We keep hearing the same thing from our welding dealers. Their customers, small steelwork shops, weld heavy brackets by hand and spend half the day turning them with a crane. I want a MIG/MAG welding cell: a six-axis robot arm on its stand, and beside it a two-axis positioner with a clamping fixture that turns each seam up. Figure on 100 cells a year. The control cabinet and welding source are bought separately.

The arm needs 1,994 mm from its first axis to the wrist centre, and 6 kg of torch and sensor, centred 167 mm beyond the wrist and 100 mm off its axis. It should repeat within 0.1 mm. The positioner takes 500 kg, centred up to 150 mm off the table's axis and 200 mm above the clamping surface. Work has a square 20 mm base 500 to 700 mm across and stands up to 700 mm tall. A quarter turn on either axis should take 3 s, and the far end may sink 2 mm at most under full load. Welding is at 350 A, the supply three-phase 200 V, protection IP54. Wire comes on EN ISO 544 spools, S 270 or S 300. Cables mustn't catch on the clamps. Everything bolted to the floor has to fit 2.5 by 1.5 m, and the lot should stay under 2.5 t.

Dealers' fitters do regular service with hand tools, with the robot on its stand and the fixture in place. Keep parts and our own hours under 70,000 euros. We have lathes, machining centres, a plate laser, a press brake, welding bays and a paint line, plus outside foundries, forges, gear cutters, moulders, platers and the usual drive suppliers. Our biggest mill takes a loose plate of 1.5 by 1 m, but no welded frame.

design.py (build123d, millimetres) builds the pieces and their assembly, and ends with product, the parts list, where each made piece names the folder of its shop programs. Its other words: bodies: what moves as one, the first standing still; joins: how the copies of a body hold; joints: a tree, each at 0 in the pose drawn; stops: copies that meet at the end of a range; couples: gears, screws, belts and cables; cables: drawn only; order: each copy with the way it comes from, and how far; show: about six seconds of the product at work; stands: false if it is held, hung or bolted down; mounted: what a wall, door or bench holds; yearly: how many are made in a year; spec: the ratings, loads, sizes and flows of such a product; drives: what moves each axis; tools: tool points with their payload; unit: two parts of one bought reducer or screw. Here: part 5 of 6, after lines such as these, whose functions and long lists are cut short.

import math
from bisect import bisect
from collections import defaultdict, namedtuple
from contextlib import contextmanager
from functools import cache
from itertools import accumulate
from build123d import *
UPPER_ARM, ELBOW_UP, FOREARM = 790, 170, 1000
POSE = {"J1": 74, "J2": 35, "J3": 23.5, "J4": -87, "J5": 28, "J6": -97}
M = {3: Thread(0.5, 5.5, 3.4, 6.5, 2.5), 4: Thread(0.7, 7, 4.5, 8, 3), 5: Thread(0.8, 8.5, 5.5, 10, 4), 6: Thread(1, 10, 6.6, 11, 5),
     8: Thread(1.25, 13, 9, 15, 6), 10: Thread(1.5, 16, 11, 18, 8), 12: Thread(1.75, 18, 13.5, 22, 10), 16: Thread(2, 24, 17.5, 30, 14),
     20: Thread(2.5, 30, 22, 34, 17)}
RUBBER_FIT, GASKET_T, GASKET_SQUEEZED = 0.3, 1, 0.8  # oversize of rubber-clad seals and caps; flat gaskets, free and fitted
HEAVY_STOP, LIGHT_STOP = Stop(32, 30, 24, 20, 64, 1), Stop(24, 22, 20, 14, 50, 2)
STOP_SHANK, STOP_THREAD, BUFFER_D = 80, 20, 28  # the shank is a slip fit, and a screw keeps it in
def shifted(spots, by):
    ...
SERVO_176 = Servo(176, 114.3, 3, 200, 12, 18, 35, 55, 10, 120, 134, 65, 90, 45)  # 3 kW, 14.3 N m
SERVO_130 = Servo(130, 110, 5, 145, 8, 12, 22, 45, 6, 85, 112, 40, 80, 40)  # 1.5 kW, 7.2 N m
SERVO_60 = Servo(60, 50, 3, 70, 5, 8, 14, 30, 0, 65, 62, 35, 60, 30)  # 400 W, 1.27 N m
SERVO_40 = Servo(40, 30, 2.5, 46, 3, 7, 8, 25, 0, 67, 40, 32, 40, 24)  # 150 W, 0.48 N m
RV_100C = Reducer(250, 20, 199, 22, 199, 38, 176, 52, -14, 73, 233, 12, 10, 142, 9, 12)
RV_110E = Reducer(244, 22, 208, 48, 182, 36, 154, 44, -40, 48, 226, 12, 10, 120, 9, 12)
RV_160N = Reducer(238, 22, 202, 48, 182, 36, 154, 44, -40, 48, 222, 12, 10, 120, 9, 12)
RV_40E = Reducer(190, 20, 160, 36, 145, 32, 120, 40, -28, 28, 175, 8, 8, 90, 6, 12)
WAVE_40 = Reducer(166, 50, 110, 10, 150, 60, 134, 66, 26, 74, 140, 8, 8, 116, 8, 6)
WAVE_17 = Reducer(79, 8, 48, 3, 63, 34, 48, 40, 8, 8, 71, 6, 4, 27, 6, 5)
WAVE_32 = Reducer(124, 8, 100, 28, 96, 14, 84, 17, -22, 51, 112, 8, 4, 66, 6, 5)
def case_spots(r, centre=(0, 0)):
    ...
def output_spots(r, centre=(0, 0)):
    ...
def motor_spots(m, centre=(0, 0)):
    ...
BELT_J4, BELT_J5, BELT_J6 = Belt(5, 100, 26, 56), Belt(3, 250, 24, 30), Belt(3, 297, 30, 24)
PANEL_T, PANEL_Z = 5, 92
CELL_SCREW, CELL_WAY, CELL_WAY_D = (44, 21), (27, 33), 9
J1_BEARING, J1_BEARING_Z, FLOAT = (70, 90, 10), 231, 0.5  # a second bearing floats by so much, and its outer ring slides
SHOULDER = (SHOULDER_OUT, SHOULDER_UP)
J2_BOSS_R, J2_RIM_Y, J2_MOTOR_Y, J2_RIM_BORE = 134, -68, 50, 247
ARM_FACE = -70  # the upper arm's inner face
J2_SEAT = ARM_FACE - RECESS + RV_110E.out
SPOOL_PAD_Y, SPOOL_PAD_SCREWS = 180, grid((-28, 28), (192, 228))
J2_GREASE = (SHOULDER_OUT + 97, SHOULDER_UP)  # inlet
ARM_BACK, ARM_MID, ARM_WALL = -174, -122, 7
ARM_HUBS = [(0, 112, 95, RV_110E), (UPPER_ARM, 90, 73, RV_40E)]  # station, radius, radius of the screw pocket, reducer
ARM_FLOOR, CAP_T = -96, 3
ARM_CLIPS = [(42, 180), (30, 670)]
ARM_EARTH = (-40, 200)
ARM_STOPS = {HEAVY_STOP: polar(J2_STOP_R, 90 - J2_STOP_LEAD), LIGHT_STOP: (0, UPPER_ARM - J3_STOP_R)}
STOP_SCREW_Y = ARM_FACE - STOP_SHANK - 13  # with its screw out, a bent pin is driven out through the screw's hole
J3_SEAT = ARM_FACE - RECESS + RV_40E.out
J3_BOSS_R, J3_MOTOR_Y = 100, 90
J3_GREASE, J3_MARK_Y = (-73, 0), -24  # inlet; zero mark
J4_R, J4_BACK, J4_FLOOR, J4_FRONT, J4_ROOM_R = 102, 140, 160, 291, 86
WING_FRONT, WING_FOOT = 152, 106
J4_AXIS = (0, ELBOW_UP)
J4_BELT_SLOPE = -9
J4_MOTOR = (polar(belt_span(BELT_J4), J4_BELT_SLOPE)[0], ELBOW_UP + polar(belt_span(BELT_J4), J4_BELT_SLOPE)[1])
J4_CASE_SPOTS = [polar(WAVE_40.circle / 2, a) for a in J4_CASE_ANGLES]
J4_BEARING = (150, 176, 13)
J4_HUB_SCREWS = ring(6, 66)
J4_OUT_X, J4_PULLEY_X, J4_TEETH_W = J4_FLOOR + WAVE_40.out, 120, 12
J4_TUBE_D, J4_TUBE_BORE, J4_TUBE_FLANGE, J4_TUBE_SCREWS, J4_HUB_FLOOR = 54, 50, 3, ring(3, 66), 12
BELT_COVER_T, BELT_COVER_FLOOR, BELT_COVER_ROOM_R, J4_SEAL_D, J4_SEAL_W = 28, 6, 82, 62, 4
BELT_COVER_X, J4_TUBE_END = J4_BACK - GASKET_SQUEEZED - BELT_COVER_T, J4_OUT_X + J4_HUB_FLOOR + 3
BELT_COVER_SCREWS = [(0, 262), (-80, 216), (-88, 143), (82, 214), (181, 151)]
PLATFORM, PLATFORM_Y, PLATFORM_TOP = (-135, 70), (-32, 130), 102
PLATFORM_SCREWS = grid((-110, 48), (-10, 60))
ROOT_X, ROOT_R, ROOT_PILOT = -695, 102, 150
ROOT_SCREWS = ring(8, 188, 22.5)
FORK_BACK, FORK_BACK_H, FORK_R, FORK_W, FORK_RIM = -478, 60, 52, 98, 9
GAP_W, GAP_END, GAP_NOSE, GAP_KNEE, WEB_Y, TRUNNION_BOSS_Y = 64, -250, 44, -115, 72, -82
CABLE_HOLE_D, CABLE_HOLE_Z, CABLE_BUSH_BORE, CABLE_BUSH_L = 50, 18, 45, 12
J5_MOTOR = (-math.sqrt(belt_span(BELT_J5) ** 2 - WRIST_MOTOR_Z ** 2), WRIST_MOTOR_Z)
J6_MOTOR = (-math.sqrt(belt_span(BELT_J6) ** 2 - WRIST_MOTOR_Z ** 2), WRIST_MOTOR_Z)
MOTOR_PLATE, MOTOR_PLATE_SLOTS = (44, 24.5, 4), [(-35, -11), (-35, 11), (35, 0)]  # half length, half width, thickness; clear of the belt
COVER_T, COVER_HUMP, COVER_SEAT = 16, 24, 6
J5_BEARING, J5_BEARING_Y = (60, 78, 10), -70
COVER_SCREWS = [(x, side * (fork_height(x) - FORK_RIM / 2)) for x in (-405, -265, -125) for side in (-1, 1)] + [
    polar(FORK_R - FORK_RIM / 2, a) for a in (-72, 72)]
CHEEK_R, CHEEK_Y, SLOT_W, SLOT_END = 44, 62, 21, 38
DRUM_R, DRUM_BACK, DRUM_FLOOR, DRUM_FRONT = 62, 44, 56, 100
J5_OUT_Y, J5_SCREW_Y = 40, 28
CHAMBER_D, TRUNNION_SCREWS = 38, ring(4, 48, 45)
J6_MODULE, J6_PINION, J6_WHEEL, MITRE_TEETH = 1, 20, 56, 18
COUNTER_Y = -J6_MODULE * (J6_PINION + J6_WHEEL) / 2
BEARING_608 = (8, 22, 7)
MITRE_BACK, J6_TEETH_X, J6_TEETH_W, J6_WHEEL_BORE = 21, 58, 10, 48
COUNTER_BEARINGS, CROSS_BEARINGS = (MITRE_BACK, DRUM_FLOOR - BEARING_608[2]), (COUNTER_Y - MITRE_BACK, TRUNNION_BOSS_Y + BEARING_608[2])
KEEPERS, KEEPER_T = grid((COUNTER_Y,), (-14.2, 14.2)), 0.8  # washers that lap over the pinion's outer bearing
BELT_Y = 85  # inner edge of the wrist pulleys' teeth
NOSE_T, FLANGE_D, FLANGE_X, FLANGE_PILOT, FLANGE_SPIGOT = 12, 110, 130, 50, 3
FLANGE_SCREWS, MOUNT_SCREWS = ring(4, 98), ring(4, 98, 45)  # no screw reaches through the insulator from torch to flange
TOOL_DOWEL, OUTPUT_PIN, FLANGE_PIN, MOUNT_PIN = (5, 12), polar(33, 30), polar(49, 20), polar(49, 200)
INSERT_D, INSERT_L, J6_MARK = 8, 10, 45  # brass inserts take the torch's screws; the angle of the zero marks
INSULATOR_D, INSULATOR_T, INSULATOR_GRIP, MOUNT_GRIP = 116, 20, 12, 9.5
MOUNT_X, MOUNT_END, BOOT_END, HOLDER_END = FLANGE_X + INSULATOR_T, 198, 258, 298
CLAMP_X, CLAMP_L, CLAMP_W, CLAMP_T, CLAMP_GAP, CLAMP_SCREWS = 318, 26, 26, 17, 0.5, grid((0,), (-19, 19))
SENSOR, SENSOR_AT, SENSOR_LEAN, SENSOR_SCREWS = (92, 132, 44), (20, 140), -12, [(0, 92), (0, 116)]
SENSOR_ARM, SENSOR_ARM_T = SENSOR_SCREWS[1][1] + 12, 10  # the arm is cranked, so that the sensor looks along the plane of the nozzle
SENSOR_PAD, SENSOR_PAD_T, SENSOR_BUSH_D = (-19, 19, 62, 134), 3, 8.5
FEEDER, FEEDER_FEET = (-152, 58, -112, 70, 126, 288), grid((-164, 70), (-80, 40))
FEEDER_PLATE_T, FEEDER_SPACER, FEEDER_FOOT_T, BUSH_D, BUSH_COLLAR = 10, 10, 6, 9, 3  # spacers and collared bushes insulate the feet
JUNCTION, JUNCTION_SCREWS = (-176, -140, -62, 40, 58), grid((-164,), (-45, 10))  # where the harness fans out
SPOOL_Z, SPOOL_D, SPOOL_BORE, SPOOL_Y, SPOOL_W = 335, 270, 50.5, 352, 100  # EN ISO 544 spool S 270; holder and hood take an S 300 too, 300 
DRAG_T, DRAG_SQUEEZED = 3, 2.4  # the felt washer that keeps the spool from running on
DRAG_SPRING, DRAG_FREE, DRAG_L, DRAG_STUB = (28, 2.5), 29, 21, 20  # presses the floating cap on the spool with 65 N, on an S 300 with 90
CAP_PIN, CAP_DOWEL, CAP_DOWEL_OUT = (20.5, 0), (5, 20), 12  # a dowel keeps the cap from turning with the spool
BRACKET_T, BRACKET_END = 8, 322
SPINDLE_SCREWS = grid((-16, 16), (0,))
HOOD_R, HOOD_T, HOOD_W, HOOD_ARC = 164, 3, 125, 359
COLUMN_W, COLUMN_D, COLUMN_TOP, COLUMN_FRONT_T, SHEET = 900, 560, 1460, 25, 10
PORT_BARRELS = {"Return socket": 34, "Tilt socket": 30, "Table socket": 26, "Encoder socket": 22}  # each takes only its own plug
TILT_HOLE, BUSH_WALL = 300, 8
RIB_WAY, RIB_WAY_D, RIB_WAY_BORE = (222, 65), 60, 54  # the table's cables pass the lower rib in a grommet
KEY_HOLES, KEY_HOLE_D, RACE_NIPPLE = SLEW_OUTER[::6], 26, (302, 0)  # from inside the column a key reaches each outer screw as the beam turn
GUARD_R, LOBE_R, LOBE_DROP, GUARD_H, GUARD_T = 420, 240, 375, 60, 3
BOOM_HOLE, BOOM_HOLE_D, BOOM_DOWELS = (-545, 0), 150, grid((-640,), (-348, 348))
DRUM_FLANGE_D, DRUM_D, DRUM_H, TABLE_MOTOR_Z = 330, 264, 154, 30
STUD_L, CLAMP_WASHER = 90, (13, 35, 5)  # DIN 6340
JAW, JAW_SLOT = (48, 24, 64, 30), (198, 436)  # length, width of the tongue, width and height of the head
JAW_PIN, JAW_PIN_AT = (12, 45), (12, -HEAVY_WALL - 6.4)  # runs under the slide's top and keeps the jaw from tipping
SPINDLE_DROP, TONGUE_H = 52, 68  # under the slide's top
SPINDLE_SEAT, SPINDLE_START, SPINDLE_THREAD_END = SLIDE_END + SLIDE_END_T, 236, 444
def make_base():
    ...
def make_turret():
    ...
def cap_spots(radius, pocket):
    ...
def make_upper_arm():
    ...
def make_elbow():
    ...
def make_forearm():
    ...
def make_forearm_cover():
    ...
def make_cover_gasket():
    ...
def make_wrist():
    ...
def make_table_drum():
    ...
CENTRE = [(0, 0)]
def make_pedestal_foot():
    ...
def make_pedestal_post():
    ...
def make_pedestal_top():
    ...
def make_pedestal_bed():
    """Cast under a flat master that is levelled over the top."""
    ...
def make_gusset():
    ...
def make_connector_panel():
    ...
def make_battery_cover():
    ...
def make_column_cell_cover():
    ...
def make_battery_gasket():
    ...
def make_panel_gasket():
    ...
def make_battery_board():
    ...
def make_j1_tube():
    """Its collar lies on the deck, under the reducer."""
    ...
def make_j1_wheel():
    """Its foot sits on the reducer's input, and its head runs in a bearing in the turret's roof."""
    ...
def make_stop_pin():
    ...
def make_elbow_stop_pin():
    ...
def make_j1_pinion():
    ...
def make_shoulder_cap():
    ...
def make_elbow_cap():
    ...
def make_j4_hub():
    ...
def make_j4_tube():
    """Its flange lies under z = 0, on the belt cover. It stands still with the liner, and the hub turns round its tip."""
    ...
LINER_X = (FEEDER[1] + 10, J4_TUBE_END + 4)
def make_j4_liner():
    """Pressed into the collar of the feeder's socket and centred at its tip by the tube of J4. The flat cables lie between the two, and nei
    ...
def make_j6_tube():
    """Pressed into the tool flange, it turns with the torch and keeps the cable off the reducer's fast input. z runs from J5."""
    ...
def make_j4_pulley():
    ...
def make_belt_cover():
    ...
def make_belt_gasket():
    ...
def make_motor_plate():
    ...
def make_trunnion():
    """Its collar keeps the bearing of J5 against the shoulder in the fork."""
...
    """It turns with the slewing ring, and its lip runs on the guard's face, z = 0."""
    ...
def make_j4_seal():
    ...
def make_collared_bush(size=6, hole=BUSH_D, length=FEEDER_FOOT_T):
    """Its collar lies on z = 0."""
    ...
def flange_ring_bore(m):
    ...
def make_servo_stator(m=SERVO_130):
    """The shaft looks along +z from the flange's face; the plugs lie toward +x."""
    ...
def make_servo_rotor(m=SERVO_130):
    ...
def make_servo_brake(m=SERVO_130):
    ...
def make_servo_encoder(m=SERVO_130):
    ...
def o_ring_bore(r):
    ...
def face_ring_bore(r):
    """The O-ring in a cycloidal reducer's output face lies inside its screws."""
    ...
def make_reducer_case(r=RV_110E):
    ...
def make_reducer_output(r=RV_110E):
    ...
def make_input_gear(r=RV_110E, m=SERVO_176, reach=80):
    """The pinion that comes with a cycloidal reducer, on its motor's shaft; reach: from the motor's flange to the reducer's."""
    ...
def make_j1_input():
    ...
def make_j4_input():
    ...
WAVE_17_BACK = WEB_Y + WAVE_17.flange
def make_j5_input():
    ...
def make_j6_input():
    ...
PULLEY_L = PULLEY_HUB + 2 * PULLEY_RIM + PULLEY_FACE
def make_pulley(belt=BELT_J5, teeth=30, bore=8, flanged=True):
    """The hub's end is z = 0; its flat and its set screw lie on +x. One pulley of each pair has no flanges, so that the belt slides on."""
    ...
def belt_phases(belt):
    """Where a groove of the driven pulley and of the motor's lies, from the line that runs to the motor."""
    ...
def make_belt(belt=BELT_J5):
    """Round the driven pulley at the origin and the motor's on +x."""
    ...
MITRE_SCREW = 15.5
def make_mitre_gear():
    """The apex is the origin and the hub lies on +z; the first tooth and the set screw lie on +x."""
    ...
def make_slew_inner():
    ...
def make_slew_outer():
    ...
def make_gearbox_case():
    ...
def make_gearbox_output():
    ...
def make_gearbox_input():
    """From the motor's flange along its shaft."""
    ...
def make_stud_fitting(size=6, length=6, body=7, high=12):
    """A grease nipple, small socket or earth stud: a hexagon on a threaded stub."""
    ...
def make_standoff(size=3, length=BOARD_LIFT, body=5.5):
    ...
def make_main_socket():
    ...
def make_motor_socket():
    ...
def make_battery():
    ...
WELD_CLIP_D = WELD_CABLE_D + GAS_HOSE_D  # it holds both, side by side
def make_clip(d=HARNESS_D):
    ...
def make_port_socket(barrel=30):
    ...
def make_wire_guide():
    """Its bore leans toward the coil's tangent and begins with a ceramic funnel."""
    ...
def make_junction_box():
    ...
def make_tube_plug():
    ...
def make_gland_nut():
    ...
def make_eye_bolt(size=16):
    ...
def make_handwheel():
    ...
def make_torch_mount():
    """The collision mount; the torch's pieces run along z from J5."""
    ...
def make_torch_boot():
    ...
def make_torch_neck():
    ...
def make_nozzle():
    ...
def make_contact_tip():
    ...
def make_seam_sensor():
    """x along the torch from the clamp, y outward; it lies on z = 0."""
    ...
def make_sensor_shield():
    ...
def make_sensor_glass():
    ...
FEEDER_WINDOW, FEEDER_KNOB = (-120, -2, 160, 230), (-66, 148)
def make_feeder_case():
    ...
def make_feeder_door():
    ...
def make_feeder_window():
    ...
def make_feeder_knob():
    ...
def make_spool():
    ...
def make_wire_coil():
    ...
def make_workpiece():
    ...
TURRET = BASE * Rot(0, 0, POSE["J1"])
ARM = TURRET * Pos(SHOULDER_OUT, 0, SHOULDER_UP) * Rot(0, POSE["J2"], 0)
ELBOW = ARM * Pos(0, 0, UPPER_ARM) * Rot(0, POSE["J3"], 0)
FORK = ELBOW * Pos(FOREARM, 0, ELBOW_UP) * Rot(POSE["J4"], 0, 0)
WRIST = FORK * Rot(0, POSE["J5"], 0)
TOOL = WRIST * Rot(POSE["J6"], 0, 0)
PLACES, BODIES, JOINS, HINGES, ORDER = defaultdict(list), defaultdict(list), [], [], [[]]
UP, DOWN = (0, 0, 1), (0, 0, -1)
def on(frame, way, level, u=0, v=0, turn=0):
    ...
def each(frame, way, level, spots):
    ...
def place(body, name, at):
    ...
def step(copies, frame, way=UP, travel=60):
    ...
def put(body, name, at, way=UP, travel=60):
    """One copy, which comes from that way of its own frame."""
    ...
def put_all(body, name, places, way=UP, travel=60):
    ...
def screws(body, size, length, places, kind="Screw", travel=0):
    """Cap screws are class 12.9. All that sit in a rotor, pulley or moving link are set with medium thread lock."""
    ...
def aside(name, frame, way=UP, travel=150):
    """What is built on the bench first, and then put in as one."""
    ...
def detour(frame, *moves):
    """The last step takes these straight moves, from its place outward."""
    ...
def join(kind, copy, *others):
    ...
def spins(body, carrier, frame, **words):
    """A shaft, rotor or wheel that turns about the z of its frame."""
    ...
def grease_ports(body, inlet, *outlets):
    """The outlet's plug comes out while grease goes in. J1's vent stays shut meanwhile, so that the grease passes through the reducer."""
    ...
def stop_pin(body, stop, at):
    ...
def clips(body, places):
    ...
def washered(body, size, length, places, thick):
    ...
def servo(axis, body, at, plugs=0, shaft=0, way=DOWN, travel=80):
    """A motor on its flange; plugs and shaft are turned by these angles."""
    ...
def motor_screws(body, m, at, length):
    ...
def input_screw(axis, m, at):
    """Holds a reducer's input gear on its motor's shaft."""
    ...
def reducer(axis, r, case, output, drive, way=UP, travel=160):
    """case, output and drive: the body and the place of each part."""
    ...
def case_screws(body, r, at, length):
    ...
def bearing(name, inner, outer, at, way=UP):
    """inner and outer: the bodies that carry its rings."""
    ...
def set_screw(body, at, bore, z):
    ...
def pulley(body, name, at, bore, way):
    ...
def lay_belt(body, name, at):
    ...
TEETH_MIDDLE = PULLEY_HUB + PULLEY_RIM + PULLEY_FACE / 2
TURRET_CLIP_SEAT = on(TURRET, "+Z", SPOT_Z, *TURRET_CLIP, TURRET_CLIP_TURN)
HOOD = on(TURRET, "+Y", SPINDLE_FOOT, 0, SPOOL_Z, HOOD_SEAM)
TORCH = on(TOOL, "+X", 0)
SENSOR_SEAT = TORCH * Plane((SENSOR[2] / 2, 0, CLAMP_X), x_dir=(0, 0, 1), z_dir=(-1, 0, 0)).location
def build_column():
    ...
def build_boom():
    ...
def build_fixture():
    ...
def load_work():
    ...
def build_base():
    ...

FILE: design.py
def build_arm():
    rv, flange = on(TURRET, "-Y", J2_SEAT, *SHOULDER), on(TURRET, "-Y", J2_MOTOR_Y, *SHOULDER)
    reducer("J2", RV_110E, ("turret", rv), ("upper arm", on(ARM, "-Y", J2_SEAT)), ("J2 rotor", flange))
    case_screws("turret", RV_110E, rv, 40)
    servo("J2", "turret", flange, 180)
    motor_screws("turret", SERVO_176, flange, 35)
    input_screw("J2", SERVO_176, flange)
    grease_ports("turret", on(TURRET, "+Y", J2_MOTOR_Y, *J2_GREASE))
    with aside("upper arm", ARM, (0, -1, 0)):
        put("upper arm", "Upper arm", ARM)
        for stop, spot in ARM_STOPS.items():
            stop_pin("upper arm", stop, on(ARM, "+Y", ARM_FACE, *spot))
        screws("upper arm", 8, 30, each(ARM, "-Y", STOP_SCREW_Y, ARM_STOPS.values()))
        screws("upper arm", 6, 8, each(ARM, "-Y", ARM_FLOOR, [(0, 0), (0, UPPER_ARM)]))  # the plugs of the grease outlets
        put("upper arm", "Earth stud", on(ARM, "-Y", ARM_BACK, *ARM_EARTH), travel=10)
    washered("upper arm", 12, 45, each(ARM, "-Y", ARM_FLOOR, output_spots(RV_110E)), 2)

    rv, flange = on(ELBOW, "-Y", J3_SEAT), on(ELBOW, "-Y", J3_MOTOR_Y)
    with aside("elbow", ELBOW, (0, 1, 0)):
        put("elbow", "Elbow", ELBOW)
        reducer("J3", RV_40E, ("elbow", rv), ("upper arm", on(ARM, "-Y", J3_SEAT, 0, UPPER_ARM)), ("J3 rotor", flange))
        case_screws("elbow", RV_40E, rv, 35)
        servo("J3", "elbow", flange, -90)
        motor_screws("elbow", SERVO_130, flange, 25)
        input_screw("J3", SERVO_130, flange)
        grease_ports("elbow", on(ELBOW, "+Y", J3_MOTOR_Y, *J3_GREASE))
    washered("upper arm", 12, 45, each(ARM, "-Y", ARM_FLOOR, output_spots(RV_40E, (0, UPPER_ARM))), 2)
    for name, (z, radius, pocket, _) in zip(("Shoulder cap", "Elbow cap"), ARM_HUBS):
        cap = on(ARM, "-Y", ARM_BACK, 0, z)
        put("upper arm", name, cap)
        screws("upper arm", 4, 10, each(cap, "+Z", CAP_T, cap_spots(radius, pocket)))
    clip_seats = each(ARM, "-Y", ARM_BACK, ARM_CLIPS)
    put_all("upper arm", "Harness clip", clip_seats)
    put_all("upper arm", "Weld cable clip", [at * Pos(0, 0, 2) * Rot(0, 0, 180) for at in clip_seats])
    screws("upper arm", 6, 12, [at * Pos(0, 0, 4) for at in clip_seats], "Screw with thread lock")
    clips("turret", [TURRET_CLIP_SEAT])

    with aside("spool bracket", TURRET, (0, 1, 0)):
        foot = put("turret", "Bracket foot", on(TURRET, "-Y", SPOOL_PAD_Y + BRACKET_T))
        web = put("turret", "Bracket web", on(TURRET, "+X", -BRACKET_T / 2), (1, 0, 0))
        end = put("turret", "Bracket end", on(TURRET, "+Y", BRACKET_END, 0, SPOOL_Z))
    join("weld", web, foot, end)
    screws("turret", 8, 16, each(TURRET, "+Y", SPOOL_PAD_Y + BRACKET_T, SPOOL_PAD_SCREWS))
    axis = on(TURRET, "+Y", BRACKET_END + BRACKET_T, 0, SPOOL_Z)
    with aside("spool hood", axis):
        join("glue", put("turret", "Hood back", axis), put("turret", "Hood band", HOOD))
        put("turret", "Wire guide", HOOD * hood_outlet(HOOD_R).location)
        put("turret", "Gland nut", HOOD * hood_outlet(math.sqrt((HOOD_R - HOOD_T) ** 2 - 20 ** 2) - 6).location, DOWN, 20)
    spindle = axis * Pos(0, 0, HOOD_T)
    join("press", put("turret", "Spool spindle", spindle, travel=140), put("turret", "Dowel 5x20", spindle * Pos(*CAP_PIN, SPINDLE_NECK + CAP_DOWEL_OUT - CAP_DOWEL[1])))
    screws("turret", 6, 25, each(axis, "-Z", -BRACKET_T, SPINDLE_SCREWS))
    spool = on(TURRET, "+Y", SPOOL_Y, 0, SPOOL_Z)
    put("turret", "Drag washer", spool * Pos(0, 0, -DRAG_SQUEEZED), travel=140)
    step([place("spool", "Spool", spool), place("spool", "Wire coil", spool)], spool, travel=140)
    spins("spool", "turret", spool, holds_by=["Drag washer-1", "Spool-1"])
    put("turret", "Spool cap", spool * Pos(0, 0, SPOOL_W))
    put("turret", "Drag spring", spool * Pos(0, 0, DRAG_SEAT))
    put("turret", "End washer M6", spool * Pos(0, 0, DRAG_SEAT + DRAG_L))
    screws("turret", 6, 16, [spool * Pos(0, 0, DRAG_SEAT + DRAG_L + 3)])


def build_forearm():
    wave, (driven, driving) = on(ELBOW, "+X", J4_FLOOR, *J4_AXIS), (J4_BELT_SLOPE + phase for phase in belt_phases(BELT_J4))
    along = lambda x: on(FORK, "+X", x - FOREARM)
    with aside("forearm", wave, travel=220):
        hub = put("forearm", "J4 hub", along(J4_OUT_X))
        floor = along(J4_OUT_X + J4_HUB_FLOOR)
        join("press", hub, put("forearm", "J4 seal", floor * Pos(0, 0, -J4_SEAL_W), travel=90))
        rings = bearing("J4 bearing", "forearm", "elbow", along(J4_FRONT - J4_BEARING[2]), DOWN)
        reducer("J4", WAVE_40, ("elbow", wave), ("forearm", along(J4_FLOOR)), ("J4 input", wave * Rot(0, 0, driven)), DOWN)
        screws("forearm", 6, 20, each(floor, "+Z", 0, output_spots(WAVE_40)))
        fork = put("forearm", "Forearm", FORK, (1, 0, 0))
        join("glue", fork, put("forearm", "Cable bush", on(FORK, "+X", GAP_END - CABLE_BUSH_L, 0, CABLE_HOLE_Z)))
        screws("forearm", 5, 16, each(FORK, "-X", ROOT_X - 6, ROOT_SCREWS))
    join("press", hub, rings[0])
    screws("elbow", 8, 35, each(wave, "-Z", J4_BACK - J4_FLOOR, J4_CASE_SPOTS))
    wheel, belt_x = on(ELBOW, "+X", J4_PULLEY_X, *J4_AXIS, driven), J4_PULLEY_X + J4_TEETH_W / 2
    spins("J4 input", "elbow", wheel)
    put("J4 input", "J4 pulley", wheel, DOWN, 40)
    screws("J4 input", 3, 20, each(wheel, "-Z", 6, J4_HUB_SCREWS))
    flange = on(ELBOW, "-X", WING_FRONT, *J4_MOTOR)
    rotor = servo("J4", "elbow", flange, 90, -driving, travel=40)
    washered("elbow", 5, 20, each(flange, "+Z", WING_FRONT - J4_BACK, motor_spots(SERVO_60)), 1)
    pulley("J4 rotor", "J4 motor pulley", rotor * Pos(0, 0, WING_FRONT - belt_x - TEETH_MIDDLE), SERVO_60.shaft, UP)
    lay_belt("elbow", "J4 belt", on(ELBOW, "+X", belt_x, *J4_AXIS, J4_BELT_SLOPE))
    put("elbow", "Belt gasket", on(ELBOW, "+X", J4_BACK - GASKET_T), DOWN, 35)
    cover = on(ELBOW, "+X", BELT_COVER_X)
    put("elbow", "Belt cover", cover, DOWN, 35)
    screws("elbow", 4, 30, each(cover, "-Z", 6, BELT_COVER_SCREWS))
    put("elbow", "J4 tube", cover * Pos(*J4_AXIS), DOWN, 140)
    screws("elbow", 3, 8, each(cover, "-Z", -J4_TUBE_FLANGE, shifted(J4_TUBE_SCREWS, J4_AXIS)))

    put("elbow", "Feeder plate", ELBOW * Pos(0, 0, PLATFORM_TOP), (-1, 0, 0), 250)
    screws("elbow", 8, 25, each(ELBOW, "+Z", PLATFORM_TOP + FEEDER_PLATE_T, PLATFORM_SCREWS))
    put("elbow", "Junction box", ELBOW, (-1, 0, 0))
    screws("elbow", 4, 16, each(ELBOW, "+Z", PLATFORM_TOP + FEEDER_PLATE_T, JUNCTION_SCREWS))
    put_all("elbow", "Feeder spacer", each(ELBOW, "+Z", PLATFORM_TOP + FEEDER_PLATE_T, FEEDER_FEET))
    with aside("feeder", ELBOW, (-1, 0, 0), 220):
        step([place("elbow", f"Feeder {part}", ELBOW) for part in ("case", "door", "window")], ELBOW)
        join("press", "Feeder case-1", put("elbow", "J4 liner", on(ELBOW, "+X", LINER_X[0], *J4_AXIS)))
    join("glue", "Feeder door-1", "Feeder window-1")  # comes so from its maker
    put("elbow", "Feeder knob", on(ELBOW, "+Y", FEEDER[3], *FEEDER_KNOB), travel=15)
    feet = each(ELBOW, "+Z", PLATFORM_TOP + FEEDER_PLATE_T + FEEDER_SPACER + FEEDER_FOOT_T, FEEDER_FEET)
    put_all("elbow", "Feeder bush", feet, travel=10)
    washered("elbow", 6, 30, [at * Pos(0, 0, BUSH_COLLAR) for at in feet], 1.6)


def belt_turns(belt, motor):
    """The slope of a wrist belt, and the angles of a groove on its driven pulley and on the motor's, all seen from -y."""
    slope = math.degrees(math.atan2(motor[1], motor[0]))
    return slope, *(slope + phase for phase in belt_phases(belt))


def build_wrist():
    belt_y = BELT_Y + PULLEY_L - TEETH_MIDDLE
    turns = {"J5": belt_turns(BELT_J5, J5_MOTOR), "J6": belt_turns(BELT_J6, J6_MOTOR)}
    put("wrist", "Wrist", WRIST, (1, 0, 0), 130)
    wave = on(FORK, "-Y", WAVE_17_BACK)
    drive = wave * Rot(0, 0, turns["J5"][1])
    reducer("J5", WAVE_17, ("forearm", wave), ("wrist", on(WRIST, "-Y", WAVE_17_BACK)), ("J5 input", drive), DOWN, 70)
    screws("forearm", 4, 16, each(wave, "-Z", 0, case_spots(WAVE_17)))
    screws("wrist", 5, 20, each(WRIST, "-Y", J5_SCREW_Y, output_spots(WAVE_17)))
    spins("J5 input", "forearm", drive)
    pulley("J5 input", "Wrist pulley", drive * Pos(0, 0, WAVE_17_BACK - BELT_Y - PULLEY_L), BEARING_608[0], DOWN)
    join("press", put("wrist", "Sealing cap", on(WRIST, "-Y", -SLOT_W - 1), travel=90), "Wrist-1")

    # J6 is driven along J5, round a pair of mitre gears and past the cable by a pair of spur gears
    cross_turn = turns["J6"][1] + POSE["J5"]
    counter_turn = 180 - cross_turn - 180 / MITRE_TEETH
    wheel_turn = 180 - (counter_turn * J6_PINION + 180) / J6_WHEEL
    cross, counter = on(WRIST, "-Y", COUNTER_Y, turn=cross_turn), on(WRIST, "+X", 0, COUNTER_Y, 0, counter_turn)
    spins("J6 cross shaft", "wrist", cross)
    spins("J6 pinion shaft", "wrist", counter)
    with aside("pinion shaft", counter, travel=110):
        shaft = put("J6 pinion shaft", "Pinion shaft", counter)
        rings = [bearing("Bearing 608", "J6 pinion shaft", "wrist", counter * Pos(0, 0, COUNTER_BEARINGS[1]), DOWN)]
        put("J6 pinion shaft", "Bearing spacer", counter * Pos(0, 0, COUNTER_BEARINGS[0] + BEARING_608[2]), DOWN)
        rings.append(bearing("Bearing 608", "J6 pinion shaft", "wrist", counter * Pos(0, 0, COUNTER_BEARINGS[0]), DOWN))
        put("J6 pinion shaft", "Mitre gear", counter, DOWN)
        set_screw("J6 pinion shaft", counter, BEARING_608[0], MITRE_SCREW)
    join("press", shaft, *(inner for inner, _ in rings))
    join("press", "Wrist-1", *(outer for _, outer in rings))
    for y, z in KEEPERS:
        put("wrist", "Washer M3", on(WRIST, "+X", DRUM_FLOOR, y, z))
        detour(WRIST, (0, 0, math.copysign(3, z)), (60, 0, 0))
    screws("wrist", 3, 6, each(WRIST, "+X", DRUM_FLOOR + KEEPER_T, KEEPERS), travel=60)
    join("glue", "Wrist-1", put("wrist", "J6 seal", on(WRIST, "+X", DRUM_FLOOR)))
    side = on(WRIST, "-Y", -CHEEK_Y)
    with aside("trunnion", side, travel=90):
        trunnion = put("wrist", "Trunnion", side)
        journal, race = bearing("J5 bearing", "wrist", "forearm", on(FORK, "-Y", J5_BEARING_Y), DOWN)
        rings = [bearing("Bearing 608", "J6 cross shaft", "wrist", on(WRIST, "-Y", CROSS_BEARINGS[0]), DOWN)]
        # The shaft goes in with its outboard bearing on: a stepped punch bears on collar and outer ring, and a hollow anvil backs both inboard rings
        with aside("cross shaft", cross, travel=70):
            shaft = put("J6 cross shaft", "Cross shaft", cross, travel=70)
            rings.append(bearing("Bearing 608", "J6 cross shaft", "wrist", on(WRIST, "-Y", CROSS_BEARINGS[1]), DOWN))
        put("J6 cross shaft", "Mitre gear", cross, DOWN)
        set_screw("J6 cross shaft", cross, BEARING_608[0], MITRE_SCREW)
    join("press", shaft, *(inner for inner, _ in rings))
    join("press", trunnion, *(outer for _, outer in rings))
    screws("wrist", 4, 20, each(side, "+Z", 12, TRUNNION_SCREWS))
    join("press", trunnion, journal)
    join("press", "Forearm-1", race)
    pulley("J6 cross shaft", "Small wrist pulley", on(FORK, "+Y", -BELT_Y - PULLEY_L, turn=-turns["J6"][1]), BEARING_608[0], DOWN)

    wave, drive = on(WRIST, "+X", DRUM_FRONT), on(WRIST, "+X", DRUM_FRONT, turn=wheel_turn)
    with aside("J6 reducer", wave, travel=70):
        reducer("J6", WAVE_32, ("wrist", wave), ("tool", on(TOOL, "+X", DRUM_FRONT)), ("J6 input", drive))
        join("press", put("J6 input", "J6 wheel", drive * Pos(0, 0, J6_TEETH_X - DRUM_FRONT), DOWN), "J6 reducer input-1")
    spins("J6 input", "wrist", drive)
    put("wrist", "Nose ring", wave * Pos(0, 0, WAVE_32.flange))
    screws("wrist", 4, 20, each(wave, "+Z", WAVE_32.flange + 5, case_spots(WAVE_32)))

    for axis, way, sign, motor, wheel in (("J5", "+Y", 1, J5_MOTOR, "Small wrist pulley"), ("J6", "-Y", -1, J6_MOTOR, "Wrist pulley")):
        flange, (slope, _, driving) = on(FORK, way, sign * WEB_Y, *motor), turns[axis]
        with aside(f"{axis} motor", flange):
            rotor = servo(axis, "forearm", flange, 180, -driving * sign)
            put("forearm", "Motor plate", flange)
            screws("forearm", 3, 10, each(flange, "+Z", MOTOR_PLATE[2], motor_spots(SERVO_40)))
            pulley(f"{axis} rotor", wheel, rotor * Pos(0, 0, belt_y - TEETH_MIDDLE - WEB_Y), SERVO_40.shaft, UP)
        screws("forearm", 4, 12, each(flange, "+Z", MOTOR_PLATE[2], MOTOR_PLATE_SLOTS))
        lay_belt("forearm", f"{axis} belt", on(FORK, "-Y", sign * belt_y, turn=slope))
        put("forearm", "Cover gasket", on(FORK, way, sign * FORK_W))
        cover = on(FORK, way, sign * (FORK_W + GASKET_SQUEEZED))
        put("forearm", "Forearm cover", cover)
        screws("forearm", 4, 14, each(cover, "+Z", COVER_SEAT, COVER_SCREWS))


def build_torch():
    flange, face, mount = (TORCH * Pos(0, 0, x) for x in (J6_OUT_X, FLANGE_X, MOUNT_X))
    dowel = lambda at, spot, way=UP: put("tool", "Dowel 5x12", at * Pos(*spot, -TOOL_DOWEL[1] / 2), way, 20)
    with aside("tool flange", TORCH, travel=110):
        join("press", put("tool", "Tool flange", flange), put("tool", "J6 tube", TORCH, travel=110), dowel(flange, OUTPUT_PIN, DOWN), dowel(face, FLANGE_PIN))
    screws("tool", 5, 14, each(flange, "+Z", 7, output_spots(WAVE_32)))
    join("press", put("tool", "Insulator", face), dowel(mount, MOUNT_PIN))
    put_all("tool", "Thread insert", each(mount, "+Z", -INSERT_L, MOUNT_SCREWS), travel=15)
    screws("tool", 5, 20, each(face, "+Z", INSULATOR_GRIP, FLANGE_SCREWS))
    step([place("tool", name, TORCH) for name in ("Torch mount", "Torch boot", "Torch neck", "Nozzle", "Contact tip")], TORCH)
    screws("tool", 5, 20, each(mount, "+Z", MOUNT_GRIP, MOUNT_SCREWS), travel=250)
    clamp = TORCH * Pos(0, 0, CLAMP_X)
    with aside("seam sensor", clamp, (1, 0, 0)):
        arm = put("tool", "Sensor arm", clamp)
        put("tool", "Sensor insulator", SENSOR_SEAT * Pos(0, 0, -SENSOR_PAD_T))
        step([place("tool", name, SENSOR_SEAT) for name in ("Seam sensor", "Sensor shield", "Sensor glass")], SENSOR_SEAT)
        backs = each(SENSOR_SEAT, "-Z", -SENSOR_PAD_T - SENSOR_ARM_T, SENSOR_SCREWS)
        put_all("tool", "Sensor bush", backs, travel=15)
        washered("tool", 5, 25, [at * Pos(0, 0, BUSH_COLLAR) for at in backs], 1)
    cap = clamp * Rot(0, 180, 0)
    join("clamp", "Torch neck-1", arm, put("tool", "Sensor clamp", cap, (1, 0, 0)))
    screws("tool", 5, 25, each(cap, "+X", 11, [(y, z) for z, y in CLAMP_SCREWS]))


for stage in (build_column, build_boom, build_fixture, build_base, build_arm, build_forearm, build_wrist, build_torch, load_work):
    stage()


def copies(name, piece):
    return [at * piece for at in PLACES[name]]


if __name__ == "__main__":
    assembly = Compound(children=[
        *copies("Bed plate", make_bed_plate()),  # Bed plate
        *copies("Column foot", make_column_foot()),  # Column foot
        *copies("Column front", make_column_front()),  # Column front
        *copies("Jack block", make_jack_block()),  # Jack block
        *copies("Tilt bush", make_sleeve(TILT_HOLE - 2 * BUSH_WALL, TILT_HOLE + RUBBER_FIT, 30)),  # Tilt bush
        *copies("Column left", make_column_left()),  # Column left
        *copies("Column rib", make_column_rib()),  # Column rib
        *copies("Rib grommet", make_sleeve(RIB_WAY_BORE, RIB_WAY_D + RUBBER_FIT, SHEET + 4)),  # Rib grommet
        *copies("Column right", make_column_right()),  # Column right
        *copies("Column back", make_column_back()),  # Column back
        *copies("Column top", make_column_top()),  # Column top
        *copies("Lifting lug", make_lifting_lug()),  # Lifting lug
        *copies("Beam back", make_beam_back()),  # Beam back
        *copies("Beam side", make_beam_side()),  # Beam side
        *copies("Beam heel", make_beam_heel()),  # Beam heel
        *copies("Beam chamfer", make_beam_chamfer()),  # Beam chamfer
        *copies("Beam end", make_beam_end()),  # Beam end
        *copies("Beam front", make_beam_front()),  # Beam front
        *copies("Slewing ring inner", make_slew_inner()),  # Slewing ring inner
        *copies("Slewing ring outer", make_slew_outer()),  # Slewing ring outer
        *copies("Tilt gearbox case", make_gearbox_case()),  # Tilt gearbox case
        *copies("Tilt gearbox output", make_gearbox_output()),  # Tilt gearbox output
        *copies("Tilt gearbox input", make_gearbox_input()),  # Tilt gearbox input
        *copies("Tilt pinion", make_tilt_pinion()),  # Tilt pinion
        *copies("End washer M12", make_sleeve(13.5, 62, 4)),  # End washer M12
        *copies("Tilt motor stator", make_servo_stator(SERVO_176)),  # Tilt motor stator
        *copies("Tilt motor brake", make_servo_brake(SERVO_176)),  # Tilt motor brake
        *copies("Tilt motor encoder", make_servo_encoder(SERVO_176)),  # Tilt motor encoder
        *copies("Tilt motor rotor", make_servo_rotor(SERVO_176)),  # Tilt motor rotor
        *copies("Tilt motor O-ring", make_o_ring(flange_ring_bore(SERVO_176))),  # Tilt motor O-ring
        *copies("Guard post", make_standoff(6, GUARD_H, 10)),  # Guard post
        *copies("Guard face", make_guard_face()),  # Guard face
        *copies("Guard rim", make_guard_rim()),  # Guard rim
        *copies("Guard lobe", make_guard_lobe()),  # Guard lobe
        *copies("Port plate", make_port_plate()),  # Port plate
        *copies("Return socket", make_port_socket(PORT_BARRELS["Return socket"])),  # Return socket
        *copies("Tilt socket", make_port_socket(PORT_BARRELS["Tilt socket"])),  # Tilt socket
        *copies("Table socket", make_port_socket(PORT_BARRELS["Table socket"])),  # Table socket
        *copies("Encoder socket", make_port_socket(PORT_BARRELS["Encoder socket"])),  # Encoder socket
        *copies("Gland nut", make_gland_nut()),  # Gland nut
        *copies("Earth stud", make_stud_fitting(5, 5, 10, 14)),  # Earth stud
        *copies("Column door", make_column_door()),  # Column door
        *copies("Beam cover", make_beam_cover()),  # Beam cover
        *copies("Eye bolt M16", make_eye_bolt(16)),  # Eye bolt M16
        *copies("Eye bolt M10", make_eye_bolt(10)),  # Eye bolt M10
        *copies("Boom side", make_boom_side()),  # Boom side
        *copies("Boom underside", make_boom_underside()),  # Boom underside
        *copies("Boom bush", make_sleeve(BOOM_HOLE_D - 2 * BUSH_WALL, BOOM_HOLE_D + RUBBER_FIT, 55)),  # Boom bush
        *copies("Dowel 12x30", make_sleeve(0, 12, 30)),  # Dowel 12x30
        *copies("Boom back", make_boom_back()),  # Boom back
        *copies("Boom slope", make_boom_slope()),  # Boom slope
        *copies("Boom end", make_boom_end()),  # Boom end
        *copies("Boom face", make_boom_face()),  # Boom face
        *copies("Boom front", make_boom_front()),  # Boom front
        *copies("Boom flange", make_boom_flange()),  # Boom flange
        *copies("Table drum", make_table_drum()),  # Table drum
        *copies("Table reducer case", make_reducer_case(RV_160N)),  # Table reducer case
        *copies("Table reducer output", make_reducer_output(RV_160N)),  # Table reducer output
        *copies("Table reducer input", make_input_gear(RV_160N, SERVO_130, DRUM_H - TABLE_MOTOR_Z)),  # Table reducer input
        *copies("Table reducer O-ring", make_o_ring(o_ring_bore(RV_160N))),  # Table reducer O-ring
        *copies("Table reducer face ring", make_o_ring(face_ring_bore(RV_160N))),  # Table reducer face ring
        *copies("Table motor stator", make_servo_stator(SERVO_130)),  # Table motor stator
        *copies("Table motor brake", make_servo_brake(SERVO_130)),  # Table motor brake
        *copies("Table motor encoder", make_servo_encoder(SERVO_130)),  # Table motor encoder
        *copies("Table motor rotor", make_servo_rotor(SERVO_130)),  # Table motor rotor
        *copies("Table motor O-ring", make_o_ring(flange_ring_bore(SERVO_130))),  # Table motor O-ring
        *copies("Grease nipple", make_stud_fitting(6, 6, 7, 12)),  # Grease nipple
        *copies("Brush holder", make_brush_holder()),  # Brush holder
        *copies("Washer M6", make_sleeve(6.4, 12, 1.6)),  # Washer M6
        *copies("Brush spring", make_brush_spring()),  # Brush spring
        *copies("Earth brush", make_earth_brush()),  # Earth brush
        *copies("Table", make_table()),  # Table
        *copies("Slip ring", make_slip_ring()),  # Slip ring
        *copies("Table cap", make_table_cap()),  # Table cap
        *copies("Boom hatch", make_boom_hatch()),  # Boom hatch
        *copies("Fixture plate", make_fixture_plate()),  # Fixture plate
        *copies("Long diagonal", make_long_diagonal()),  # Long diagonal
        *copies("Short diagonal", make_short_diagonal()),  # Short diagonal
        *copies("Frame side", make_frame_side()),  # Frame side
        *copies("Slide tube", make_slide_tube()),  # Slide tube
        *copies("Slide end", make_slide_end()),  # Slide end
        *copies("Tube plug", make_tube_plug()),  # Tube plug
        *copies("Rest bar", make_rest_bar()),  # Rest bar
        *copies("Jaw", make_jaw()),  # Jaw
        *copies("Jaw pin", make_sleeve(0, *JAW_PIN)),  # Jaw pin
        *copies("Spindle", make_spindle()),  # Spindle
        *copies("Spindle block", make_spindle_block()),  # Spindle block
        *copies("Handwheel", make_handwheel()),  # Handwheel
        *copies("Handwheel pin", make_sleeve(0, 4, 26)),  # Handwheel pin
        *copies("Pedestal foot", make_pedestal_foot()),  # Pedestal foot
        *copies("Pedestal post", make_pedestal_post()),  # Pedestal post
        *copies("Gusset", make_gusset()),  # Gusset
        *copies("Pedestal top", make_pedestal_top()),  # Pedestal top
        *copies("Base dowel", make_sleeve(0, 12, 30)),  # Base dowel
        *copies("Turret", make_turret()),  # Turret
        *copies("J1 reducer case", make_reducer_case(RV_100C)),  # J1 reducer case
        *copies("J1 reducer output", make_reducer_output(RV_100C)),  # J1 reducer output
        *copies("J1 reducer input", make_j1_input()),  # J1 reducer input
        *copies("J1 reducer O-ring", make_o_ring(o_ring_bore(RV_100C))),  # J1 reducer O-ring
        *copies("J1 reducer face ring", make_o_ring(face_ring_bore(RV_100C))),  # J1 reducer face ring
        *copies("J1 wheel", make_j1_wheel()),  # J1 wheel
        *copies("J1 bearing inner ring", make_bearing_ring(J1_BEARING, False)),  # J1 bearing inner ring
        *copies("J1 bearing outer ring", make_bearing_ring(J1_BEARING, True)),  # J1 bearing outer ring
        *copies("Stop pin", make_stop_pin()),  # Stop pin
        *copies("Stop buffer", make_sleeve(HEAVY_STOP.tip_d - RUBBER_FIT, BUFFER_D, HEAVY_STOP.buffer)),  # Stop buffer
        *copies("J1 seal", make_j1_seal()),  # J1 seal

        *copies("Base", make_base()),  # Base
        *copies("J1 tube", make_j1_tube()),  # J1 tube
        *copies("Panel gasket", make_panel_gasket()),  # Panel gasket
        *copies("Connector panel", make_connector_panel()),  # Connector panel
        *copies("Standoff", make_standoff()),  # Standoff
        *copies("Battery board", make_battery_board()),  # Battery board
        *copies("Battery", make_battery()),  # Battery
        *copies("Motor socket", make_motor_socket()),  # Motor socket
        *copies("Main socket", make_main_socket()),  # Main socket
        *copies("User socket", make_stud_fitting(12, 8, 16, 16)),  # User socket
        *copies("Feeder socket", make_stud_fitting(12, 8, 16, 20)),  # Feeder socket
        *copies("J1 motor stator", make_servo_stator(SERVO_130)),  # J1 motor stator
        *copies("J1 motor brake", make_servo_brake(SERVO_130)),  # J1 motor brake
        *copies("J1 motor encoder", make_servo_encoder(SERVO_130)),  # J1 motor encoder
        *copies("J1 motor rotor", make_servo_rotor(SERVO_130)),  # J1 motor rotor
        *copies("J1 motor O-ring", make_o_ring(flange_ring_bore(SERVO_130))),  # J1 motor O-ring
        *copies("J1 pinion", make_j1_pinion()),  # J1 pinion
        *copies("End washer M6", make_sleeve(6.6, 30, 3)),  # End washer M6
        *copies("J2 reducer case", make_reducer_case(RV_110E)),  # J2 reducer case
        *copies("J2 reducer output", make_reducer_output(RV_110E)),  # J2 reducer output
        *copies("J2 reducer input", make_input_gear(RV_110E, SERVO_176, J2_MOTOR_Y - J2_SEAT)),  # J2 reducer input
        *copies("J2 reducer O-ring", make_o_ring(o_ring_bore(RV_110E))),  # J2 reducer O-ring
        *copies("J2 reducer face ring", make_o_ring(face_ring_bore(RV_110E))),  # J2 reducer face ring
        *copies("J2 motor stator", make_servo_stator(SERVO_176)),  # J2 motor stator
        *copies("J2 motor brake", make_servo_brake(SERVO_176)),  # J2 motor brake
        *copies("J2 motor encoder", make_servo_encoder(SERVO_176)),  # J2 motor encoder
        *copies("J2 motor rotor", make_servo_rotor(SERVO_176)),  # J2 motor rotor
        *copies("J2 motor O-ring", make_o_ring(flange_ring_bore(SERVO_176))),  # J2 motor O-ring
        *copies("Upper arm", make_upper_arm()),  # Upper arm
        *copies("Washer M12", make_sleeve(13, 20, 2)),  # Washer M12
        *copies("Elbow", make_elbow()),  # Elbow
        *copies("J3 reducer case", make_reducer_case(RV_40E)),  # J3 reducer case
        *copies("J3 reducer output", make_reducer_output(RV_40E)),  # J3 reducer output
        *copies("J3 reducer input", make_input_gear(RV_40E, SERVO_130, J3_MOTOR_Y - J3_SEAT)),  # J3 reducer input
        *copies("J3 reducer O-ring", make_o_ring(o_ring_bore(RV_40E))),  # J3 reducer O-ring
        *copies("J3 reducer face ring", make_o_ring(face_ring_bore(RV_40E))),  # J3 reducer face ring
        *copies("J3 motor stator", make_servo_stator(SERVO_130)),  # J3 motor stator
        *copies("J3 motor brake", make_servo_brake(SERVO_130)),  # J3 motor brake
        *copies("J3 motor encoder", make_servo_encoder(SERVO_130)),  # J3 motor encoder
        *copies("J3 motor rotor", make_servo_rotor(SERVO_130)),  # J3 motor rotor
        *copies("J3 motor O-ring", make_o_ring(flange_ring_bore(SERVO_130))),  # J3 motor O-ring
        *copies("Shoulder cap", make_shoulder_cap()),  # Shoulder cap
        *copies("Elbow cap", make_elbow_cap()),  # Elbow cap
        *copies("Harness clip", make_clip()),  # Harness clip
        *copies("Weld cable clip", make_clip(WELD_CLIP_D)),  # Weld cable clip
        *copies("Bracket foot", make_bracket_foot()),  # Bracket foot
        *copies("Bracket web", make_bracket_web()),  # Bracket web
        *copies("Bracket end", make_bracket_end()),  # Bracket end
        *copies("Hood back", make_hood_back()),  # Hood back
        *copies("Hood band", make_hood_band()),  # Hood band
        *copies("Wire guide", make_wire_guide()),  # Wire guide
        *copies("Spool spindle", make_spool_spindle()),  # Spool spindle
        *copies("Spool", make_spool()),  # Spool
        *copies("Wire coil", make_wire_coil()),  # Wire coil
        *copies("Drag washer", make_sleeve(51, 68, DRAG_T)),  # Drag washer
        *copies("Spool cap", make_spool_cap()),  # Spool cap
        *copies("Drag spring", make_drag_spring()),  # Drag spring
        *copies("J4 hub", make_j4_hub()),  # J4 hub
        *copies("J4 tube", make_j4_tube()),  # J4 tube
        *copies("J4 bearing inner ring", make_bearing_ring(J4_BEARING, False)),  # J4 bearing inner ring
        *copies("J4 bearing outer ring", make_bearing_ring(J4_BEARING, True)),  # J4 bearing outer ring
        *copies("J4 reducer case", make_reducer_case(WAVE_40)),  # J4 reducer case
        *copies("J4 reducer output", make_reducer_output(WAVE_40)),  # J4 reducer output
        *copies("J4 reducer input", make_j4_input()),  # J4 reducer input
        *copies("Forearm", make_forearm()),  # Forearm
        *copies("Cable bush", make_sleeve(CABLE_BUSH_BORE, CABLE_HOLE_D - 0.1, CABLE_BUSH_L)),  # Cable bush
        *copies("J4 pulley", make_j4_pulley()),  # J4 pulley
        *copies("J4 motor stator", make_servo_stator(SERVO_60)),  # J4 motor stator
        *copies("J4 motor brake", make_servo_brake(SERVO_60)),  # J4 motor brake
        *copies("J4 motor encoder", make_servo_encoder(SERVO_60)),  # J4 motor encoder
        *copies("J4 motor rotor", make_servo_rotor(SERVO_60)),  # J4 motor rotor
        *copies("Washer M5", make_sleeve(5.3, 10, 1)),  # Washer M5
        *copies("J4 motor pulley", make_pulley(BELT_J4, BELT_J4.motor, SERVO_60.shaft)),  # J4 motor pulley
        *copies("J4 belt", make_belt(BELT_J4)),  # J4 belt
        *copies("Belt cover", make_belt_cover()),  # Belt cover
        *copies("Belt gasket", make_belt_gasket()),  # Belt gasket
        *copies("J4 seal", make_j4_seal()),  # J4 seal
        *copies("J4 liner", make_j4_liner()),  # J4 liner
        *copies("Feeder plate", make_feeder_plate()),  # Feeder plate
        *copies("Feeder spacer", make_sleeve(6.4, 20, FEEDER_SPACER)),  # Feeder spacer
        *copies("Feeder bush", make_collared_bush()),  # Feeder bush
        *copies("Junction box", make_junction_box()),  # Junction box
        *copies("Feeder case", make_feeder_case()),  # Feeder case
        *copies("Feeder door", make_feeder_door()),  # Feeder door
        *copies("Feeder window", make_feeder_window()),  # Feeder window
        *copies("Feeder knob", make_feeder_knob()),  # Feeder knob
        *copies("Wrist", make_wrist()),  # Wrist
        *copies("J5 reducer case", make_reducer_case(WAVE_17)),  # J5 reducer case
        *copies("J5 reducer output", make_reducer_output(WAVE_17)),  # J5 reducer output
        *copies("J5 reducer input", make_j5_input()),  # J5 reducer input
        *copies("Wrist pulley", make_pulley(BELT_J5, BELT_J5.driven, SERVO_40.shaft, False)),  # Wrist pulley
        *copies("Sealing cap", make_sleeve(0, CHAMBER_D + RUBBER_FIT, 3)),  # Sealing cap
        *copies("Pinion shaft", make_pinion_shaft()),  # Pinion shaft
        *copies("Bearing 608 inner ring", make_bearing_ring(BEARING_608, False)),  # Bearing 608 inner ring
        *copies("Bearing 608 outer ring", make_bearing_ring(BEARING_608, True)),  # Bearing 608 outer ring
        *copies("Bearing spacer", make_sleeve(8.1, 12, 21)),  # Bearing spacer
        *copies("Mitre gear", make_mitre_gear()),  # Mitre gear
        *copies("Washer M3", make_sleeve(3.2, 9, KEEPER_T)),  # Washer M3
        *copies("J6 seal", make_sleeve(45, 53, 2.4)),  # J6 seal
        *copies("Trunnion", make_trunnion()),  # Trunnion
        *copies("J5 bearing inner ring", make_bearing_ring(J5_BEARING, False)),  # J5 bearing inner ring
        *copies("J5 bearing outer ring", make_bearing_ring(J5_BEARING, True)),  # J5 bearing outer ring
        *copies("Cross shaft", make_cross_shaft()),  # Cross shaft
        *copies("Small wrist pulley", make_pulley(BELT_J5, BELT_J5.motor, SERVO_40.shaft)),  # Small wrist pulley
        *copies("J6 reducer case", make_reducer_case(WAVE_32)),  # J6 reducer case
        *copies("J6 reducer output", make_reducer_output(WAVE_32)),  # J6 reducer output
        *copies("J6 reducer input", make_j6_input()),  # J6 reducer input
        *copies("J6 wheel", make_j6_wheel()),  # J6 wheel
        *copies("Nose ring", make_nose_ring()),  # Nose ring
        *copies("J5 motor stator", make_servo_stator(SERVO_40)),  # J5 motor stator
        *copies("J5 motor brake", make_servo_brake(SERVO_40)),  # J5 motor brake
        *copies("J5 motor encoder", make_servo_encoder(SERVO_40)),  # J5 motor encoder
        *copies("J5 motor rotor", make_servo_rotor(SERVO_40)),  # J5 motor rotor
        *copies("Motor plate", make_motor_plate()),  # Motor plate
        *copies("J5 belt", make_belt(BELT_J5)),  # J5 belt
        *copies("Cover gasket", make_cover_gasket()),  # Cover gasket
        *copies("Forearm cover", make_forearm_cover()),  # Forearm cover
        *copies("J6 motor stator", make_servo_stator(SERVO_40)),  # J6 motor stator
        *copies("J6 motor brake", make_servo_brake(SERVO_40)),  # J6 motor brake
        *copies("J6 motor encoder", make_servo_encoder(SERVO_40)),  # J6 motor encoder
        *copies("J6 motor rotor", make_servo_rotor(SERVO_40)),  # J6 motor rotor
        *copies("J6 belt", make_belt(BELT_J6)),  # J6 belt
        *copies("Tool flange", make_tool_flange()),  # Tool flange
        *copies("J6 tube", make_j6_tube()),  # J6 tube
        *copies("Dowel 5x12", make_sleeve(0, *TOOL_DOWEL)),  # Dowel 5x12
        *copies("Insulator", make_insulator()),  # Insulator
        *copies("Thread insert", make_sleeve(5, INSERT_D, INSERT_L)),  # Thread insert
        *copies("Torch mount", make_torch_mount()),  # Torch mount
        *copies("Torch boot", make_torch_boot()),  # Torch boot
        *copies("Torch neck", make_torch_neck()),  # Torch neck
        *copies("Nozzle", make_nozzle()),  # Nozzle
        *copies("Contact tip", make_contact_tip()),  # Contact tip
        *copies("Sensor arm", make_sensor_arm()),  # Sensor arm
        *copies("Seam sensor", make_seam_sensor()),  # Seam sensor
        *copies("Sensor shield", make_sensor_shield()),  # Sensor shield
        *copies("Sensor glass", make_sensor_glass()),  # Sensor glass
        *copies("Sensor clamp", make_sensor_clamp()),  # Sensor clamp
        *copies("Workpiece", make_workpiece()),  # Workpiece
        *copies("Strap", make_strap()),  # Strap
        *copies("T-nut", make_t_nut()),  # T-nut
        *copies("Clamp stud", make_clamp_stud()),  # Clamp stud
        *copies("Clamp washer", make_sleeve(*CLAMP_WASHER)),  # Clamp washer
        *copies("Clamp nut", make_clamp_nut()),  # Clamp nut
        *copies("Column bed", make_column_bed()),  # Column bed
        *copies("Beam bed", make_beam_bed()),  # Beam bed
        *copies("Boom bed", make_boom_bed()),  # Boom bed
        *copies("Drum bed", make_drum_bed()),  # Drum bed
        *copies("Pedestal bed", make_pedestal_bed()),  # Pedestal bed
        *copies("Diamond pin", make_diamond_pin()),  # Diamond pin
        *copies("Dowel 5x20", make_sleeve(0, *CAP_DOWEL)),  # Dowel 5x20
        *copies("Drain elbow", make_drain_elbow()),  # Drain elbow
        *copies("Drain union", make_drain_union()),  # Drain union
        *copies("Outlet pipe", make_outlet_pipe()),  # Outlet pipe
        *copies("Outlet plug", make_outlet_plug()),  # Outlet plug
        *copies("Battery cover", make_battery_cover()),  # Battery cover
        *copies("Battery gasket", make_battery_gasket()),  # Battery gasket
        *copies("Battery grommet", make_sleeve(5, CELL_WAY_D + RUBBER_FIT, PANEL_T + 2)),  # Battery grommet
        *copies("Elbow stop pin", make_elbow_stop_pin()),  # Elbow stop pin
        *copies("Elbow stop buffer", make_sleeve(LIGHT_STOP.tip_d - RUBBER_FIT, BUFFER_D, LIGHT_STOP.buffer)),  # Elbow stop buffer
        *copies("Sensor insulator", make_sensor_insulator()),  # Sensor insulator
        *copies("Sensor bush", make_collared_bush(5, SENSOR_BUSH_D, SENSOR_ARM_T)),  # Sensor bush
        *copies("Guard seal", make_guard_seal()),  # Guard seal
        *copies("Key plug", make_sleeve(0, KEY_HOLE_D + RUBBER_FIT, 12)),  # Key plug
        *copies("Column cell cover", make_column_cell_cover()),  # Column cell cover
        *copies("Ring cover foot", make_ring_cover_foot()),  # Ring cover foot
        *copies("Ring cover band", make_ring_cover_band()),  # Ring cover band
        *copies("Ring cover seal", make_ring_cover_seal()),  # Ring cover seal
        *copies("Button screw M6x12", make_button_screw(12)),  # Button screw M6x12
        *copies("Screw M3x6", make_screw(3, 6)),  # Screw M3x6
        *copies("Screw M3x8", make_screw(3, 8)),  # Screw M3x8
        *copies("Screw M3x10", make_screw(3, 10)),  # Screw M3x10
        *copies("Screw M3x20", make_screw(3, 20)),  # Screw M3x20
        *copies("Screw M3x25", make_screw(3, 25)),  # Screw M3x25
        *copies("Screw M4x6", make_screw(4, 6)),  # Screw M4x6
        *copies("Screw M4x10", make_screw(4, 10)),  # Screw M4x10
        *copies("Screw M4x12", make_screw(4, 12)),  # Screw M4x12
        *copies("Screw M4x14", make_screw(4, 14)),  # Screw M4x14
        *copies("Screw M4x16", make_screw(4, 16)),  # Screw M4x16
        *copies("Screw M4x20", make_screw(4, 20)),  # Screw M4x20
        *copies("Screw M4x30", make_screw(4, 30)),  # Screw M4x30
        *copies("Screw M5x14", make_screw(5, 14)),  # Screw M5x14
        *copies("Screw M5x16", make_screw(5, 16)),  # Screw M5x16
        *copies("Screw M5x20", make_screw(5, 20)),  # Screw M5x20
        *copies("Screw M5x25", make_screw(5, 25)),  # Screw M5x25
        *copies("Screw M6x8", make_screw(6, 8)),  # Screw M6x8
        *copies("Screw with thread lock M6x12", make_screw(6, 12)),  # Screw with thread lock M6x12
        *copies("Screw M6x16", make_screw(6, 16)),  # Screw M6x16
        *copies("Screw M6x20", make_screw(6, 20)),  # Screw M6x20
        *copies("Screw M6x25", make_screw(6, 25)),  # Screw M6x25
        *copies("Screw M6x30", make_screw(6, 30)),  # Screw M6x30
        *copies("Screw M8x12", make_screw(8, 12)),  # Screw M8x12
        *copies("Screw M8x16", make_screw(8, 16)),  # Screw M8x16
        *copies("Screw M8x25", make_screw(8, 25)),  # Screw M8x25
        *copies("Screw M8x30", make_screw(8, 30)),  # Screw M8x30
        *copies("Screw M8x35", make_screw(8, 35)),  # Screw M8x35
        *copies("Screw M10x35", make_screw(10, 35)),  # Screw M10x35
        *copies("Screw M10x40", make_screw(10, 40)),  # Screw M10x40
        *copies("Screw M12x30", make_screw(12, 30)),  # Screw M12x30
        *copies("Screw M12x35", make_screw(12, 35)),  # Screw M12x35
        *copies("Screw M12x40", make_screw(12, 40)),  # Screw M12x40
        *copies("Screw M12x45", make_screw(12, 45)),  # Screw M12x45
        *copies("Screw M12x65", make_screw(12, 65)),  # Screw M12x65
        *copies("Screw M16x45", make_screw(16, 45)),  # Screw M16x45
        *copies("Screw M20x40", make_screw(20, 40)),  # Screw M20x40
        *copies("Set screw M3x4", make_set_screw(3, 4)),  # Set screw M3x4
        *copies("Set screw M8x12", make_set_screw(8, 12)),  # Set screw M8x12
        *copies("Set screw M12x55", make_set_screw(12, 55)),  # Set screw M12x55
    ])

# ================================================================ The product
STEEL, IRON, LIGHT_ALLOY, BAR_ALLOY, GEAR_STEEL = "mild steel S235", "ductile iron", "aluminium A356", "aluminium 6061-T6", "case-hardening steel 16MnCr5"
WHITE, BLACK, RED, NAVY = "#efeeea paint", "#17191c paint", "#c81e3c paint", "#1c2740 plastic"
MADE = {
    (IRON, BLACK): ["Base"],
    (IRON, RED): ["Table drum"],
    (IRON, WHITE): ["Turret"],
    (LIGHT_ALLOY, WHITE): ["Upper arm", "Elbow", "Forearm", "Forearm cover", "Wrist"],
    (BAR_ALLOY, WHITE): ["J4 hub", "Belt cover", "Nose ring"],
    ("aluminium 5052-H32", WHITE): ["Shoulder cap", "Elbow cap"],
    (BAR_ALLOY, "aluminium"): ["J4 pulley", "Trunnion", "Sensor arm", "Sensor clamp", "Spool spindle"],
    (BAR_ALLOY, BLACK): ["Spool cap", "Battery cover", "Column cell cover"],
    (GEAR_STEEL, "steel"): ["J1 wheel", "J1 pinion", "Pinion shaft", "J6 wheel", "Tilt pinion"],
    ("steel C45", "blackened steel"): ["J1 tube", "Cross shaft", "Spindle", "Spindle block", "Jaw", "Table cap"],
    ("stainless steel 304", "stainless steel"): ["Tool flange"],
    ("acetal (POM)", "white plastic"): ["J4 tube", "J4 liner", "J6 tube"],
    ("structural steel S355", "blackened steel"): ["Stop pin", "Elbow stop pin"],
    ("copper", "copper"): ["Slip ring"],
    ("phenolic laminate", NAVY): ["Insulator", "Sensor insulator"],
    ("acrylic", "clear"): ["Hood back", "Hood band"],
    ("phenolic laminate", "#5a3a28 plastic"): ["Brush holder"],
    ("rubber NBR", "black rubber"): ["Cover gasket", "Panel gasket", "Belt gasket", "Battery gasket"],
    ("spring steel", "steel"): ["Brush spring", "Drag spring"],
    (STEEL, "zinc steel"): ["Motor plate"],
    ("steel C45", "zinc steel"): ["Strap"],
    (STEEL, "#b9b184 zinc steel"): ["Rest bar"],
    (STEEL, BLACK): ["Pedestal foot", "Pedestal post", "Pedestal top", "Gusset", "Connector panel", "Feeder plate", "Bracket foot", "Bracket web", "Bracket end",
                     "Fixture plate", "Long diagonal", "Short diagonal", "Frame side", "Slide tube", "Slide end", "Bed plate", "Table"],
    (STEEL, RED): ["Column foot", "Column front", "Column back", "Column left", "Column right", "Column top", "Column door", "Port plate", "Lifting lug",
                   "Guard face", "Guard rim", "Guard lobe", "Beam back", "Beam front", "Beam side", "Beam heel", "Beam chamfer", "Beam end", "Beam cover",
                   "Boom flange", "Boom side", "Boom back", "Boom slope", "Boom end", "Boom face", "Boom front", "Boom hatch", "Boom underside", "Jack block", "Column rib",
                   "Ring cover foot", "Ring cover band"],
}
PIECES = {name: {"folder": name.lower().replace(" ", "_"), "material": material, "finish": finish} for (material, finish), names in MADE.items() for name in names}


def threads(size, start, end, spots=CENTRE, male=False, pitch=None):
    return [{"male": male, "d": size, "pitch": pitch or M[size].pitch, "from": [u, v, start], "to": [u, v, end]} for u, v in spots]


def radial_thread(z, start, end):
    return [{"male": False, "d": 3, "pitch": M[3].pitch, "from": [start, 0, z], "to": [end, 0, z]}]


def buy(name, sold_as, material, finish, grams=None, screwed=()):
    PIECES[name] = {"bought": sold_as, "material": material, "finish": finish, **({"grams": round(grams)} if grams else {}), **({"threads": screwed} if screwed else {})}


for name in PLACES:
    kind, _, size = name.rpartition(" ")
    if standard := {"Screw": "ISO4762", "Screw with thread lock": "ISO4762", "Button screw": "ISO7380", "Set screw": "ISO4026"}.get(kind):
        PIECES[name] = {"bought": f"{standard} {size}", "finish": RED if kind == "Button screw" else "blackened steel"}
PIECES["Workpiece"] = {"bought": "the customer's bracket, tacked from 20 mm plate", "material": "steel", "finish": "#6a6b76 paint", "prop": True}
PIECES["Spindle"]["threads"] = threads(16, SPINDLE_START - SPINDLE_SEAT, SPINDLE_THREAD_END - SPINDLE_SEAT, male=True)
PIECES["Jaw"]["threads"] = [{"male": False, "d": 16, "pitch": M[16].pitch, "from": [0, 0, -SPINDLE_DROP], "to": [JAW[0], 0, -SPINDLE_DROP]}]
PIECES["Base dowel"], PIECES["Handwheel pin"] = {"bought": "ISO2338 12x30"}, {"bought": "ISO2338 4x26"}
PIECES["Dowel 12x30"], PIECES["Dowel 5x12"] = {"bought": "ISO2338 12x30"}, {"bought": "ISO2338 5x12"}
PIECES["Jaw pin"], PIECES["Dowel 5x20"] = ({"bought": "ISO2338 {}x{}".format(*size)} for size in (JAW_PIN, CAP_DOWEL))
PIECES["Clamp stud"], PIECES["Clamp nut"] = ({"bought": standard, "finish": "blackened steel"} for standard in (f"ROD M12x{STUD_L}", "ISO4032 M12"))
PIECES["Washer M5"], PIECES["Washer M6"] = {"bought": "ISO7089 M5"}, {"bought": "ISO7089 M6"}
